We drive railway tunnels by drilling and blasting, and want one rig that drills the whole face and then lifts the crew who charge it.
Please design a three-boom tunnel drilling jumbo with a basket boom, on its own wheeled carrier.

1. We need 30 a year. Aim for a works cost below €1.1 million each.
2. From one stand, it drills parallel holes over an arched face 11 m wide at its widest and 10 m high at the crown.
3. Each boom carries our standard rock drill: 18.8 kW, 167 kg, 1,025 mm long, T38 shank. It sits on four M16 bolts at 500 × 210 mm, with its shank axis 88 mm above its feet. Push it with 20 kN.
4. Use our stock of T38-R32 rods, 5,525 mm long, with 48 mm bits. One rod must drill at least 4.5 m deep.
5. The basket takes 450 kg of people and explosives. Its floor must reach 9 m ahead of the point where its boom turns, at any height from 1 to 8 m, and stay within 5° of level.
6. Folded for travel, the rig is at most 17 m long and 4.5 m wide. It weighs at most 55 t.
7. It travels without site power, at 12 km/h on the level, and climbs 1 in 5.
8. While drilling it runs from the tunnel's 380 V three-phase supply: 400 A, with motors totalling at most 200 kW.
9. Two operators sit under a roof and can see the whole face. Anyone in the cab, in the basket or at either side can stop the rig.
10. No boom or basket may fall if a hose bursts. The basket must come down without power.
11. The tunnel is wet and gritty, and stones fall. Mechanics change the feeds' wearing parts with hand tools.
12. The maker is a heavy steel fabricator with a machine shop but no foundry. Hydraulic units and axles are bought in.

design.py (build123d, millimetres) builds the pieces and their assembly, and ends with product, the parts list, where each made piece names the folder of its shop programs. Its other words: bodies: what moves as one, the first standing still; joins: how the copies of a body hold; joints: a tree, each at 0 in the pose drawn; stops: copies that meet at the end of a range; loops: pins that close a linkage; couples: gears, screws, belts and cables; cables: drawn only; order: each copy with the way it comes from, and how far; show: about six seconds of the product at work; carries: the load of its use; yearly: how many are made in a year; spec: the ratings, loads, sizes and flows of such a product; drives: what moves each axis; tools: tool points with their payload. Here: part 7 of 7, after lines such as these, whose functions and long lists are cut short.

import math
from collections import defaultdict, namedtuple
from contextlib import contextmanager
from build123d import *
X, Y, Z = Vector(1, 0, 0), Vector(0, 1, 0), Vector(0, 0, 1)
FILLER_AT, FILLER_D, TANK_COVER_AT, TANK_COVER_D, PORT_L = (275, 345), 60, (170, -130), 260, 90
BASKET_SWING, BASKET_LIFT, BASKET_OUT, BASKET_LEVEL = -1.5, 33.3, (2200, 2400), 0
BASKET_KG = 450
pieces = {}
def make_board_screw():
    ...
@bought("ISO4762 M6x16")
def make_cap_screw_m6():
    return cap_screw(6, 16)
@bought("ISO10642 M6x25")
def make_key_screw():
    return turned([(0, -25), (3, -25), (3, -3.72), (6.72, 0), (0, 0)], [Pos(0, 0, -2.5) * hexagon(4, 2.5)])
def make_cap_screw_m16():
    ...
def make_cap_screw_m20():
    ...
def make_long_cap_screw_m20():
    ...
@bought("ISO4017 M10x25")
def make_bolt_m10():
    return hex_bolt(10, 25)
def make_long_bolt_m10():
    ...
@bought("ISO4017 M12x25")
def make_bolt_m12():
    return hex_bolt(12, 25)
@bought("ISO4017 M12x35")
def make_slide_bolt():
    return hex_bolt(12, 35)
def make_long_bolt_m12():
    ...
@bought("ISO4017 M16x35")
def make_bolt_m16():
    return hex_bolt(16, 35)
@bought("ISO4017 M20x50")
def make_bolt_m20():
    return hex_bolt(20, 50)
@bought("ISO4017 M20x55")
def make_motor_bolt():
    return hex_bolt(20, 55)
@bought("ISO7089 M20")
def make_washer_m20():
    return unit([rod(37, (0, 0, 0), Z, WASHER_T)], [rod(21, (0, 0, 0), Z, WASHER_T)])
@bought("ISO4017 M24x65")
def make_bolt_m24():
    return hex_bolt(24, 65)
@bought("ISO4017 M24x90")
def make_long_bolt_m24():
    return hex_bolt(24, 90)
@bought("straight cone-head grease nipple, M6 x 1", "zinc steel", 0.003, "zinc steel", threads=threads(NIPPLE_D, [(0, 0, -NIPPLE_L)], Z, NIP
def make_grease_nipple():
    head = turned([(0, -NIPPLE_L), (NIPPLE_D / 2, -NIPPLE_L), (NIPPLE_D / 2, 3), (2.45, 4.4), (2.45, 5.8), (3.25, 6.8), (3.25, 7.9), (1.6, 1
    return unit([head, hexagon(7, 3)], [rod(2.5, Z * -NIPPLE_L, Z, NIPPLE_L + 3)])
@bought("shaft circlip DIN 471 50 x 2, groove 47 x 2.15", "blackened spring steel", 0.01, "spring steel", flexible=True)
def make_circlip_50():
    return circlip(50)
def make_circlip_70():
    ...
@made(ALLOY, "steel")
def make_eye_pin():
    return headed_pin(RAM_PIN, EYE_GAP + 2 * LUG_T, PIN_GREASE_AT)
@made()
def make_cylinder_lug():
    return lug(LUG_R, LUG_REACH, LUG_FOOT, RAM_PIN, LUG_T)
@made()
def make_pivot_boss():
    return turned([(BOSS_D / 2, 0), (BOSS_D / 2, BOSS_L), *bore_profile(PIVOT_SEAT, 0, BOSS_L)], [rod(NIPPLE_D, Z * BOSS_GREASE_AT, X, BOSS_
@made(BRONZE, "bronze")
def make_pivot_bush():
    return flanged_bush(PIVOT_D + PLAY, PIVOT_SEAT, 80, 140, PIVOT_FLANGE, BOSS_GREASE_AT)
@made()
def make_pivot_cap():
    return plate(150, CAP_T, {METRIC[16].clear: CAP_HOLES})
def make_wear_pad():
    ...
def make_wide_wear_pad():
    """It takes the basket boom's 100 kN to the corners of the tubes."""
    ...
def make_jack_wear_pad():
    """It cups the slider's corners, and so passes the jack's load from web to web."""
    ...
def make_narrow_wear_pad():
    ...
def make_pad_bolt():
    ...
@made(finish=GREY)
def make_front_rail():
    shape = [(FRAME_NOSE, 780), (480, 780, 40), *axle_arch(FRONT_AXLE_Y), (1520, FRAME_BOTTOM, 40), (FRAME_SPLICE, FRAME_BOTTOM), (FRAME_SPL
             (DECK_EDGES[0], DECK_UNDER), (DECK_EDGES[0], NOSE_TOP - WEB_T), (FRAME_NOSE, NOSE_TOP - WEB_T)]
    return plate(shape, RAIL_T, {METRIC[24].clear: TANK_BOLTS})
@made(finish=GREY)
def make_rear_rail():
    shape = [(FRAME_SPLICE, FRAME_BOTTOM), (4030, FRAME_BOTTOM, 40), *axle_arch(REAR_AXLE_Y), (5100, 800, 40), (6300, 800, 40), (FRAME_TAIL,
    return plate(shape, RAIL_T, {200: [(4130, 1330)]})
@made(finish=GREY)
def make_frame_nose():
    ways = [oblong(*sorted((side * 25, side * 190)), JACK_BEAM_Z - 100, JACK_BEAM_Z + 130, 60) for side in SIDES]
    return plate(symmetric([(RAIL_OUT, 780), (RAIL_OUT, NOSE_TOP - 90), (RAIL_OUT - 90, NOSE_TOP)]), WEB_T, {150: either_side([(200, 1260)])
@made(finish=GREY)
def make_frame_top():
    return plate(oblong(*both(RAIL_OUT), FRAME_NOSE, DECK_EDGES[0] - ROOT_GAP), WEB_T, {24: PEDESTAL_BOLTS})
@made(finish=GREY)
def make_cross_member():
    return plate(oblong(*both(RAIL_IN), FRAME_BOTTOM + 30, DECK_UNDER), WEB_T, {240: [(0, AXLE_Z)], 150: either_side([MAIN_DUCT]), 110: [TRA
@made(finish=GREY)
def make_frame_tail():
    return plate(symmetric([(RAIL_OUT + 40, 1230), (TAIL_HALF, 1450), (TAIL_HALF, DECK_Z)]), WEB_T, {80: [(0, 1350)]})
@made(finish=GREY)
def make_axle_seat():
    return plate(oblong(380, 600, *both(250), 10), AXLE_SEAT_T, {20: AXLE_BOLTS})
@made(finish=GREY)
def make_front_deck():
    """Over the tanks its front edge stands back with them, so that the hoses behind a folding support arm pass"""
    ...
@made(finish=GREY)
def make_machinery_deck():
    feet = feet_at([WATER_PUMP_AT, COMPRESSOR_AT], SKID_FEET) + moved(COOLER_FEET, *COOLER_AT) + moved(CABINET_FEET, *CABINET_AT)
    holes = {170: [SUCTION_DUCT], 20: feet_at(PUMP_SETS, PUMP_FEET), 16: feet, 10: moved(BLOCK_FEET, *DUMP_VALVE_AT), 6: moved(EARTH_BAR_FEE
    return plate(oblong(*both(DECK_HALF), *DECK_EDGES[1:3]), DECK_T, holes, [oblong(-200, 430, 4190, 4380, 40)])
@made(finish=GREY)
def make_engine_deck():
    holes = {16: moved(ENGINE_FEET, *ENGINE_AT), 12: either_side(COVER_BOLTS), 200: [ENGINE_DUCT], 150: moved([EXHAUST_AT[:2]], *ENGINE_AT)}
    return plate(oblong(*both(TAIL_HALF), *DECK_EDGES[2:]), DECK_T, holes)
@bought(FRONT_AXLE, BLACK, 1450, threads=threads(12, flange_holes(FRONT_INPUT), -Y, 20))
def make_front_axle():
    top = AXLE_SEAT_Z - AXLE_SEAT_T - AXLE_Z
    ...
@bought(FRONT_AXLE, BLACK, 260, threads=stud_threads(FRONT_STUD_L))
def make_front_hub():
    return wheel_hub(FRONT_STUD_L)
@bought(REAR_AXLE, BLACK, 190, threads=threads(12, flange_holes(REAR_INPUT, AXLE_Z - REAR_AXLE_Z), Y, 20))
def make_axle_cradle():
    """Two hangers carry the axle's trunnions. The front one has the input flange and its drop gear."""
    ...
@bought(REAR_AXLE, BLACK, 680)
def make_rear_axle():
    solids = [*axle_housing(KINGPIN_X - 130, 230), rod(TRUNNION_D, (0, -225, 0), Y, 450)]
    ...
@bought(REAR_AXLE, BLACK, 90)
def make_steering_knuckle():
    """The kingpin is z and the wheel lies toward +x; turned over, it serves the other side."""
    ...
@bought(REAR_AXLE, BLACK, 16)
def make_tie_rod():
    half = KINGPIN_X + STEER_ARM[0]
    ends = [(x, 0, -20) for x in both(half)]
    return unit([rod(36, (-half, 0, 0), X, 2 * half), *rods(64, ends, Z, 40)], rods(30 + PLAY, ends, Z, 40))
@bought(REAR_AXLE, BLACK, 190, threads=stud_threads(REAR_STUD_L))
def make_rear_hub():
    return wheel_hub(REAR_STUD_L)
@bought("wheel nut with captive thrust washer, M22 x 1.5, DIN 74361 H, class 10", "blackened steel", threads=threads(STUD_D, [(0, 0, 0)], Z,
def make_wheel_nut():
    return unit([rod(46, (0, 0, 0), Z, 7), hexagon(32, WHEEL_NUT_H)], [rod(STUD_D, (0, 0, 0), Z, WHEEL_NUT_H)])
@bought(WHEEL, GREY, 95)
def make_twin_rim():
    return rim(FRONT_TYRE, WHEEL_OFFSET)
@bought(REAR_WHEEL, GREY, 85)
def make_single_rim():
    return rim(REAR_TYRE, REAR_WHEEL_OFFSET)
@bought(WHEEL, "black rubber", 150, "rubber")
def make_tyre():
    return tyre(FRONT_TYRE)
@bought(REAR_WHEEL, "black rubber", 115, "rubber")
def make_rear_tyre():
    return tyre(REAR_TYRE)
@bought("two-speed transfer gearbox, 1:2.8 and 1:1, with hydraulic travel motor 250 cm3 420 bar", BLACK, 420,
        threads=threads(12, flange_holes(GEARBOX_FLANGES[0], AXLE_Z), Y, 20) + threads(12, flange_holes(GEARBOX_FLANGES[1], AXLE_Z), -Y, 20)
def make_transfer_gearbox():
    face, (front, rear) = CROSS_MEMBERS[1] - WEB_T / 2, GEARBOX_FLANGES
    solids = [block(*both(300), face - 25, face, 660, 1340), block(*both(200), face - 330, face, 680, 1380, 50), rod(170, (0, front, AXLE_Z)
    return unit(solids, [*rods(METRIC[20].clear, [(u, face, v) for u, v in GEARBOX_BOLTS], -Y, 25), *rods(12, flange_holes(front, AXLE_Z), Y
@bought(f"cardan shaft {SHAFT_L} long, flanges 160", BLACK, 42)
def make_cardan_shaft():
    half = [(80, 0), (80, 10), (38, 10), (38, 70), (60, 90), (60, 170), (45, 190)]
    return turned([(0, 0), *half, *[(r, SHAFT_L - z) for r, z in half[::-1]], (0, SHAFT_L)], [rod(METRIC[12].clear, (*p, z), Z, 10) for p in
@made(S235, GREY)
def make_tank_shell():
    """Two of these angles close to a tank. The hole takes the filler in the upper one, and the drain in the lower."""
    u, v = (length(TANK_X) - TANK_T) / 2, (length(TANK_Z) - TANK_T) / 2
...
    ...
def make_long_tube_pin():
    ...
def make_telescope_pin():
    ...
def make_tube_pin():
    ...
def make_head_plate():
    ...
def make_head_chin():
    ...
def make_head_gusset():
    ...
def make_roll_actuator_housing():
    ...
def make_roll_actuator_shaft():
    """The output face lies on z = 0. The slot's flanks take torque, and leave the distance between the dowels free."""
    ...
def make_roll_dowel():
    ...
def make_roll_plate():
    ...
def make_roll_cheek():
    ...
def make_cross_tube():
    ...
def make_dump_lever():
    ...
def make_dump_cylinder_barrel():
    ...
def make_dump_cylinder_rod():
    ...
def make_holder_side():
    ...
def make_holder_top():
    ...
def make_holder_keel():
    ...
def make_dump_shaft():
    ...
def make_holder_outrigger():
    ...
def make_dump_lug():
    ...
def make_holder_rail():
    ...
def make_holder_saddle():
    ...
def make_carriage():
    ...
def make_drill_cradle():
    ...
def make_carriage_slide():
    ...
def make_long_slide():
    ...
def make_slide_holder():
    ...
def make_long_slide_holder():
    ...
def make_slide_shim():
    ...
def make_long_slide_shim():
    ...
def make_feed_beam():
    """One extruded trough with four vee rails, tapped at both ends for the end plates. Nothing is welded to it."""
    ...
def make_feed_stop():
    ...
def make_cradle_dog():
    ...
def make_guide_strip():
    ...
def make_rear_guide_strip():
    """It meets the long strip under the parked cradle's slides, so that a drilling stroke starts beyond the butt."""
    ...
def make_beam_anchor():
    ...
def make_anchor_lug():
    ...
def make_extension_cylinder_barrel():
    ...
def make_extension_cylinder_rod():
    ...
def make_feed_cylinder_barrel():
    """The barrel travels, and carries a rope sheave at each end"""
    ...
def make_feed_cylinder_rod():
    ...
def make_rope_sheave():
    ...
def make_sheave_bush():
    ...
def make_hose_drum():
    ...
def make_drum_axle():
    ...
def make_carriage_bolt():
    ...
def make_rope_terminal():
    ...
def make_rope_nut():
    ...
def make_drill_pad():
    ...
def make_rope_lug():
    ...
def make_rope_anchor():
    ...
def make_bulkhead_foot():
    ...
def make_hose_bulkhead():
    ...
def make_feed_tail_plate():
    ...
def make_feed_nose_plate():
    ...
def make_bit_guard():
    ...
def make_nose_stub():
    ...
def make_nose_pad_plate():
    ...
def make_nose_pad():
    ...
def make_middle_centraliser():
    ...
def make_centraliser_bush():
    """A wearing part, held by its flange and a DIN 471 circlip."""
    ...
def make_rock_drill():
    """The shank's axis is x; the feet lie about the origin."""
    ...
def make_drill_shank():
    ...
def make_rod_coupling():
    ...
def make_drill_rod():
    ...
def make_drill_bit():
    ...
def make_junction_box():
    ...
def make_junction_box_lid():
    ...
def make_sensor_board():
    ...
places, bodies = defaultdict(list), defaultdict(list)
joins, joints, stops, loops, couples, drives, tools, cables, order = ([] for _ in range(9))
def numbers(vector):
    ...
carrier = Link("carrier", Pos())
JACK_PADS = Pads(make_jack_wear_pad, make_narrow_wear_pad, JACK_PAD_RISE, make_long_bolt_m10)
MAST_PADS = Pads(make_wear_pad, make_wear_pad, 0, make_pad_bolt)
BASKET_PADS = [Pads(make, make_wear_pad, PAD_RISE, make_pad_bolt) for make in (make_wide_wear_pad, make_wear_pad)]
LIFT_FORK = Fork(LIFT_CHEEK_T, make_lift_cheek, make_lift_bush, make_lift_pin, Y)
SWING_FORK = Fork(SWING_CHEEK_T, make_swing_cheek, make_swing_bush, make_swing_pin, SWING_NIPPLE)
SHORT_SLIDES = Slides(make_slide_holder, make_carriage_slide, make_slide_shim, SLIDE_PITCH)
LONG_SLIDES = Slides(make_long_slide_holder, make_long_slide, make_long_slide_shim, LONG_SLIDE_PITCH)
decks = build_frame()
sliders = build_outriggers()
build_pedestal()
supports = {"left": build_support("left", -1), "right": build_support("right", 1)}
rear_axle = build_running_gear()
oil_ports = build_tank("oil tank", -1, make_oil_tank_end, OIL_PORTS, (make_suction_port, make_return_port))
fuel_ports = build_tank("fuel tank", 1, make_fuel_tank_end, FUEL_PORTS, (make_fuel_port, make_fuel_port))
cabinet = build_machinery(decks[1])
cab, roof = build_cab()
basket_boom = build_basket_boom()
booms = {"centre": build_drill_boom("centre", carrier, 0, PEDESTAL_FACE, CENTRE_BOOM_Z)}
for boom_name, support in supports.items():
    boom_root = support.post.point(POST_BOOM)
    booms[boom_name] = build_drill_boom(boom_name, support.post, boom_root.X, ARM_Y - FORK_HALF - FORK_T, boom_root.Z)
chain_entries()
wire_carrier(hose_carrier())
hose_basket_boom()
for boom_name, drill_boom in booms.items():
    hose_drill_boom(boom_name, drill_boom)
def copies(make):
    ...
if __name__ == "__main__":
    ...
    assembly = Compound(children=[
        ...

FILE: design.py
        *copies(make_roof_post_barrel),  # Roof post barrel
        *copies(make_roof_post_rod),  # Roof post rod
        *copies(make_cab_cylinder_barrel),  # Cab cylinder barrel
        *copies(make_cab_cylinder_rod),  # Cab cylinder rod
        *copies(make_roof_plate),  # Roof plate
        *copies(make_roof_side),  # Roof side
        *copies(make_roof_beam),  # Roof beam
        *copies(make_roof_pad),  # Roof pad
        *copies(make_work_lamp),  # Work lamp
        *copies(make_slewing_base),  # Slewing base
        *copies(make_slewing_ring),  # Slewing ring
        *copies(make_cap_screw_m20),  # Cap screw m20
        *copies(make_turret_floor),  # Turret floor
        *copies(make_short_lug),  # Short lug
        *copies(make_turret_cheek),  # Turret cheek
        *copies(make_long_cap_screw_m20),  # Long cap screw m20
        *copies(make_basket_boom_base),  # Basket boom base
        *copies(make_base_collar),  # Base collar
        *copies(make_boom_doubler),  # Boom doubler
        *copies(make_heel_plate),  # Heel plate
        *copies(make_heel_cheek),  # Heel cheek
        *copies(make_turret_pin),  # Turret pin
        *copies(make_basket_lift_barrel),  # Basket lift barrel
        *copies(make_basket_lift_rod),  # Basket lift rod
        *copies(make_basket_boom_middle),  # Basket boom middle
        *copies(make_middle_collar),  # Middle collar
        *copies(make_hose_hanger),  # Hose hanger
        *copies(make_fairlead),  # Fairlead
        *copies(make_guide_rod),  # Guide rod
        *copies(make_push_lug),  # Push lug
        *copies(make_wear_pad),  # Wear pad
        *copies(make_pad_bolt),  # Pad bolt
        *copies(make_wide_wear_pad),  # Wide wear pad
        *copies(make_jack_wear_pad),  # Jack wear pad
        *copies(make_narrow_wear_pad),  # Narrow wear pad
        *copies(make_basket_inner_barrel),  # Basket inner barrel
        *copies(make_basket_inner_rod),  # Basket inner rod
        *copies(make_long_tube_pin),  # Long tube pin
        *copies(make_telescope_pin),  # Telescope pin
        *copies(make_basket_boom_fly),  # Basket boom fly
        *copies(make_anchor_lug),  # Anchor lug
        *copies(make_tip_plate),  # Tip plate
        *copies(make_tip_cheek),  # Tip cheek
        *copies(make_tube_pin),  # Tube pin
        *copies(make_basket_outer_barrel),  # Basket outer barrel
        *copies(make_basket_outer_rod),  # Basket outer rod
        *copies(make_basket_floor),  # Basket floor
        *copies(make_basket_mast),  # Basket mast
        *copies(make_floor_rib),  # Floor rib
        *copies(make_mast_head),  # Mast head
        *copies(make_basket_panel),  # Basket panel
        *copies(make_basket_console),  # Basket console
        *copies(make_inclinometer),  # Inclinometer
        *copies(make_toe_board),  # Toe board
        *copies(make_basket_post),  # Basket post
        *copies(make_upper_basket_post),  # Upper basket post
        *copies(make_basket_front_rail),  # Basket front rail
        *copies(make_basket_rear_rail),  # Basket rear rail
        *copies(make_basket_pin),  # Basket pin
        *copies(make_levelling_barrel),  # Levelling barrel
        *copies(make_levelling_rod),  # Levelling rod
        *copies(make_boom_base_plate),  # Boom base plate
        *copies(make_swing_cheek),  # Swing cheek
        *copies(make_root_shelf),  # Root shelf
        *copies(make_swing_bush),  # Swing bush
        *copies(make_junction_box),  # Junction box
        *copies(make_sensor_board),  # Sensor board
        *copies(make_board_screw),  # Board screw
        *copies(make_junction_box_lid),  # Junction box lid
        *copies(make_cross_link),  # Cross link
        *copies(make_swing_pin),  # Swing pin
        *copies(make_sensor_magnet),  # Sensor magnet
        *copies(make_circlip_70),  # Circlip 70
        *copies(make_set_screw),  # Set screw
        *copies(make_angle_sensor),  # Angle sensor
        *copies(make_outer_boom_tube),  # Outer boom tube
        *copies(make_root_end_plate),  # Root end plate
        *copies(make_lift_cheek),  # Lift cheek
        *copies(make_boom_flange),  # Boom flange
        *copies(make_root_wing),  # Root wing
        *copies(make_root_ball_lug),  # Root ball lug
        *copies(make_root_wing_gusset),  # Root wing gusset
        *copies(make_lift_bush),  # Lift bush
        *copies(make_lift_pin),  # Lift pin
        *copies(make_telescope_cylinder_barrel),  # Telescope cylinder barrel
        *copies(make_telescope_cylinder_rod),  # Telescope cylinder rod
        *copies(make_inner_boom_tube),  # Inner boom tube
        *copies(make_boom_key),  # Boom key
        *copies(make_boom_tail),  # Boom tail
        *copies(make_boom_neck),  # Boom neck
        *copies(make_tray_bracket),  # Tray bracket
        *copies(make_hose_hoop),  # Hose hoop
        *copies(make_front_boom_tube),  # Front boom tube
        *copies(make_head_end_plate),  # Head end plate
        *copies(make_head_wing),  # Head wing
        *copies(make_head_ball_lug),  # Head ball lug
        *copies(make_head_wing_gusset),  # Head wing gusset
        *copies(make_hose_tray),  # Hose tray
        *copies(make_boom_guide),  # Boom guide
        *copies(make_boom_wiper),  # Boom wiper
        *copies(make_wiper_keeper),  # Wiper keeper
        *copies(make_tail_wear_ring),  # Tail wear ring
        *copies(make_tail_keeper),  # Tail keeper
        *copies(make_cap_screw_m16),  # Cap screw m16
        *copies(make_cylinder_knuckle),  # Cylinder knuckle
        *copies(make_heel_bush),  # Heel bush
        *copies(make_knuckle_bush),  # Knuckle bush
        *copies(make_shelf_pin),  # Shelf pin
        *copies(make_root_cylinder_barrel),  # Root cylinder barrel
        *copies(make_root_cylinder_rod),  # Root cylinder rod
        *copies(make_root_cylinder_fork),  # Root cylinder fork
        *copies(make_root_cylinder_ball),  # Root cylinder ball
        *copies(make_fork_pin),  # Fork pin
        *copies(make_cylinder_guard),  # Cylinder guard
        *copies(make_guard_strap),  # Guard strap
        *copies(make_head_plate),  # Head plate
        *copies(make_head_shelf),  # Head shelf
        *copies(make_head_chin),  # Head chin
        *copies(make_head_gusset),  # Head gusset
        *copies(make_head_cylinder_barrel),  # Head cylinder barrel
        *copies(make_head_cylinder_rod),  # Head cylinder rod
        *copies(make_head_cylinder_fork),  # Head cylinder fork
        *copies(make_head_cylinder_ball),  # Head cylinder ball
        *copies(make_roll_actuator_housing),  # Roll actuator housing
        *copies(make_roll_actuator_shaft),  # Roll actuator shaft
        *copies(make_roll_dowel),  # Roll dowel
        *copies(make_cross_tube),  # Cross tube
        *copies(make_roll_cheek),  # Roll cheek
        *copies(make_roll_plate),  # Roll plate
        *copies(make_dump_lever),  # Dump lever
        *copies(make_holder_top),  # Holder top
        *copies(make_holder_side),  # Holder side
        *copies(make_dump_shaft),  # Dump shaft
        *copies(make_holder_keel),  # Holder keel
        *copies(make_holder_outrigger),  # Holder outrigger
        *copies(make_dump_lug),  # Dump lug
        *copies(make_holder_rail),  # Holder rail
        *copies(make_holder_saddle),  # Holder saddle
        *copies(make_long_slide),  # Long slide
        *copies(make_slide_holder),  # Slide holder
        *copies(make_long_slide_holder),  # Long slide holder
        *copies(make_slide_shim),  # Slide shim
        *copies(make_long_slide_shim),  # Long slide shim
        *copies(make_long_bolt_m10),  # Long bolt m10
        *copies(make_dump_cylinder_barrel),  # Dump cylinder barrel
        *copies(make_dump_cylinder_rod),  # Dump cylinder rod
        *copies(make_feed_beam),  # Feed beam
        *copies(make_guide_strip),  # Guide strip
        *copies(make_rear_guide_strip),  # Rear guide strip
        *copies(make_extension_cylinder_barrel),  # Extension cylinder barrel
        *copies(make_extension_cylinder_rod),  # Extension cylinder rod
        *copies(make_beam_anchor),  # Beam anchor
        *copies(make_drill_cradle),  # Drill cradle
        *copies(make_drill_pad),  # Drill pad
        *copies(make_rope_lug),  # Rope lug
        *copies(make_cradle_dog),  # Cradle dog
        *copies(make_rope_terminal),  # Rope terminal
        *copies(make_rope_nut),  # Rope nut
        *copies(make_feed_stop),  # Feed stop
        *copies(make_feed_cylinder_rod),  # Feed cylinder rod
        *copies(make_feed_cylinder_barrel),  # Feed cylinder barrel
        *copies(make_rope_sheave),  # Rope sheave
        *copies(make_sheave_bush),  # Sheave bush
        *copies(make_carriage),  # Carriage
        *copies(make_carriage_slide),  # Carriage slide
        *copies(make_middle_centraliser),  # Middle centraliser
        *copies(make_centraliser_bush),  # Centraliser bush
        *copies(make_carriage_bolt),  # Carriage bolt
        *copies(make_hose_drum),  # Hose drum
        *copies(make_drum_axle),  # Drum axle
        *copies(make_feed_tail_plate),  # Feed tail plate
        *copies(make_long_bolt_m12),  # Long bolt m12
        *copies(make_rope_anchor),  # Rope anchor
        *copies(make_bulkhead_foot),  # Bulkhead foot
        *copies(make_hose_bulkhead),  # Hose bulkhead
        *copies(make_feed_nose_plate),  # Feed nose plate
        *copies(make_bit_guard),  # Bit guard
        *copies(make_nose_stub),  # Nose stub
        *copies(make_nose_pad_plate),  # Nose pad plate
        *copies(make_nose_pad),  # Nose pad
        *copies(make_rock_drill),  # Rock drill
        *copies(make_drill_shank),  # Drill shank
        *copies(make_rod_coupling),  # Rod coupling
        *copies(make_drill_rod),  # Drill rod
        *copies(make_drill_bit),  # Drill bit
    ])


def aim_boom(name, swing, lift, telescope):
    """The head cancels what the root does, so that the feed stays parallel to the tunnel."""
    return {f"{name} boom swing": swing, f"{name} head swing": -swing, f"{name} boom lift": lift, f"{name} head tilt": -lift, f"{name} telescope": telescope}


def all_booms(axis, value):
    return {f"{name} {axis}": value for name in booms}


def through_tank(fluid, ports, bore):
    """From the return port to the suction port."""
    suction, back = (numbers(Vector(port[0][1]) - Y * PORT_L / 2) for port in ports)
    return {"of": fluid, "bar": 0.05, "in": back, "out": suction, "bore": bore}


HOLE_DEPTH, FEED_THRUST = 5140, 20000
SPREAD = {"left support arm": -55, "right support arm": -25, **aim_boom("left", -20, -12, -600), **aim_boom("right", 18, -10, -400), **aim_boom("centre", 6, -22, 1200), "cab lift": -400, "roof lift": -150,
          "basket swing": -5, "basket lift": -8, "basket levelling": 8 - BASKET_LIFT, "basket telescope 1": -700, "basket telescope 2": -900}
TURN_FEEDS = {"left roll-over": 70, "centre roll-over": -40, "right feed dump": 45, **all_booms("feed extension", 1300)}

product = {
    "name": "Three-boom tunnel drilling jumbo with basket boom",
    "yearly": 30,

    "pieces": pieces,
    "bodies": bodies,
    "joins": joins,
    "joints": joints,
    "stops": stops,
    "loops": loops,
    "couples": couples,
    "drives": drives,
    "tools": tools,
    # 380 V, 370 A: site supply, trailing cable, slip ring, 400 A breaker. Three starters feed the pump motors (103 A each);
    #   each has 125 A fuses. The 32 A motor breakers of the second and third feed the water pump and the compressor (29 A each),
    #   and the breaker's 6 A tap feeds the 24 V supply.
    #   Every mains cable has an earth core; cabinet and frame are bonded at the earth bar.
    # 24 V, 40 A: the cabinet's power supply while drilling, the battery and the 80 A alternator while travelling.
    #   It feeds three controllers, three panels, the safety relay, two lamps (3 A each) and the sensor boards (0.75 A each).
    # Cylinders, actuators and hydraulic motors: one valve section each (1.2 A), on a controller's PWM output through the control cables.
    #   Their load-holding valves and the spring-applied axle brakes close when the pressure goes.
    #   Each arm's bank aims its boom, the basket's bank moves the basket boom, and the four on the stands serve the three drills and the rest.
    # Angle and length sensors: a CAN chain from each boom's sensor board, which also reads four pressures, and on to the controllers.
    # Basket: its console, its inclinometer, the slewing encoder and a length sensor in each cylinder share the fourth CAN bus, in the boom's sleeve.
    #   With a rider, the controller works the levelling cylinder against the lift and holds the floor within 2 degrees; the lift pressure limits the load.
    # Stop buttons in the cab, in the basket and on both sides: two channels into the safety relay. It drops the three starters, the controllers'
    #   valve outputs, both coils of the dump valve (which applies the brakes) and the diesel's run input.
    "cables": cables,
    "order": order,
    "show": [
        {"move": all_booms("feed extension", 1300), "seconds": 0.6},
        {"move": {**all_booms("drill feed", HOLE_DEPTH), **all_booms("rod rotation", 720)}, "seconds": 1.6, "steady": True},
        {"move": {**all_booms("drill feed", 0), **all_booms("feed extension", 0)}, "seconds": 0.8},
        {"move": SPREAD, "seconds": 1.4},
        {"move": TURN_FEEDS, "seconds": 0.8},
        {"move": {**all_booms("drill feed", HOLE_DEPTH / 2), **all_booms("rod rotation", 1080)}, "seconds": 0.8, "steady": True},
    ],
    "carries": [{"on": ["Basket floor-1"], "newtons": BASKET_KG * 10}],
    "spec": {"grams": 45.8e6, "volts": 380, "watts": 200000,
             "flows": [through_tank("oil", oil_ports, 65), through_tank("fuel", fuel_ports, 20)],
             "loads": [{"on": f"Rock drill-{k}", "newtons": FEED_THRUST, "way": numbers(boom.beam.way(-X))} for k, boom in enumerate(booms.values(), 1)]},
}
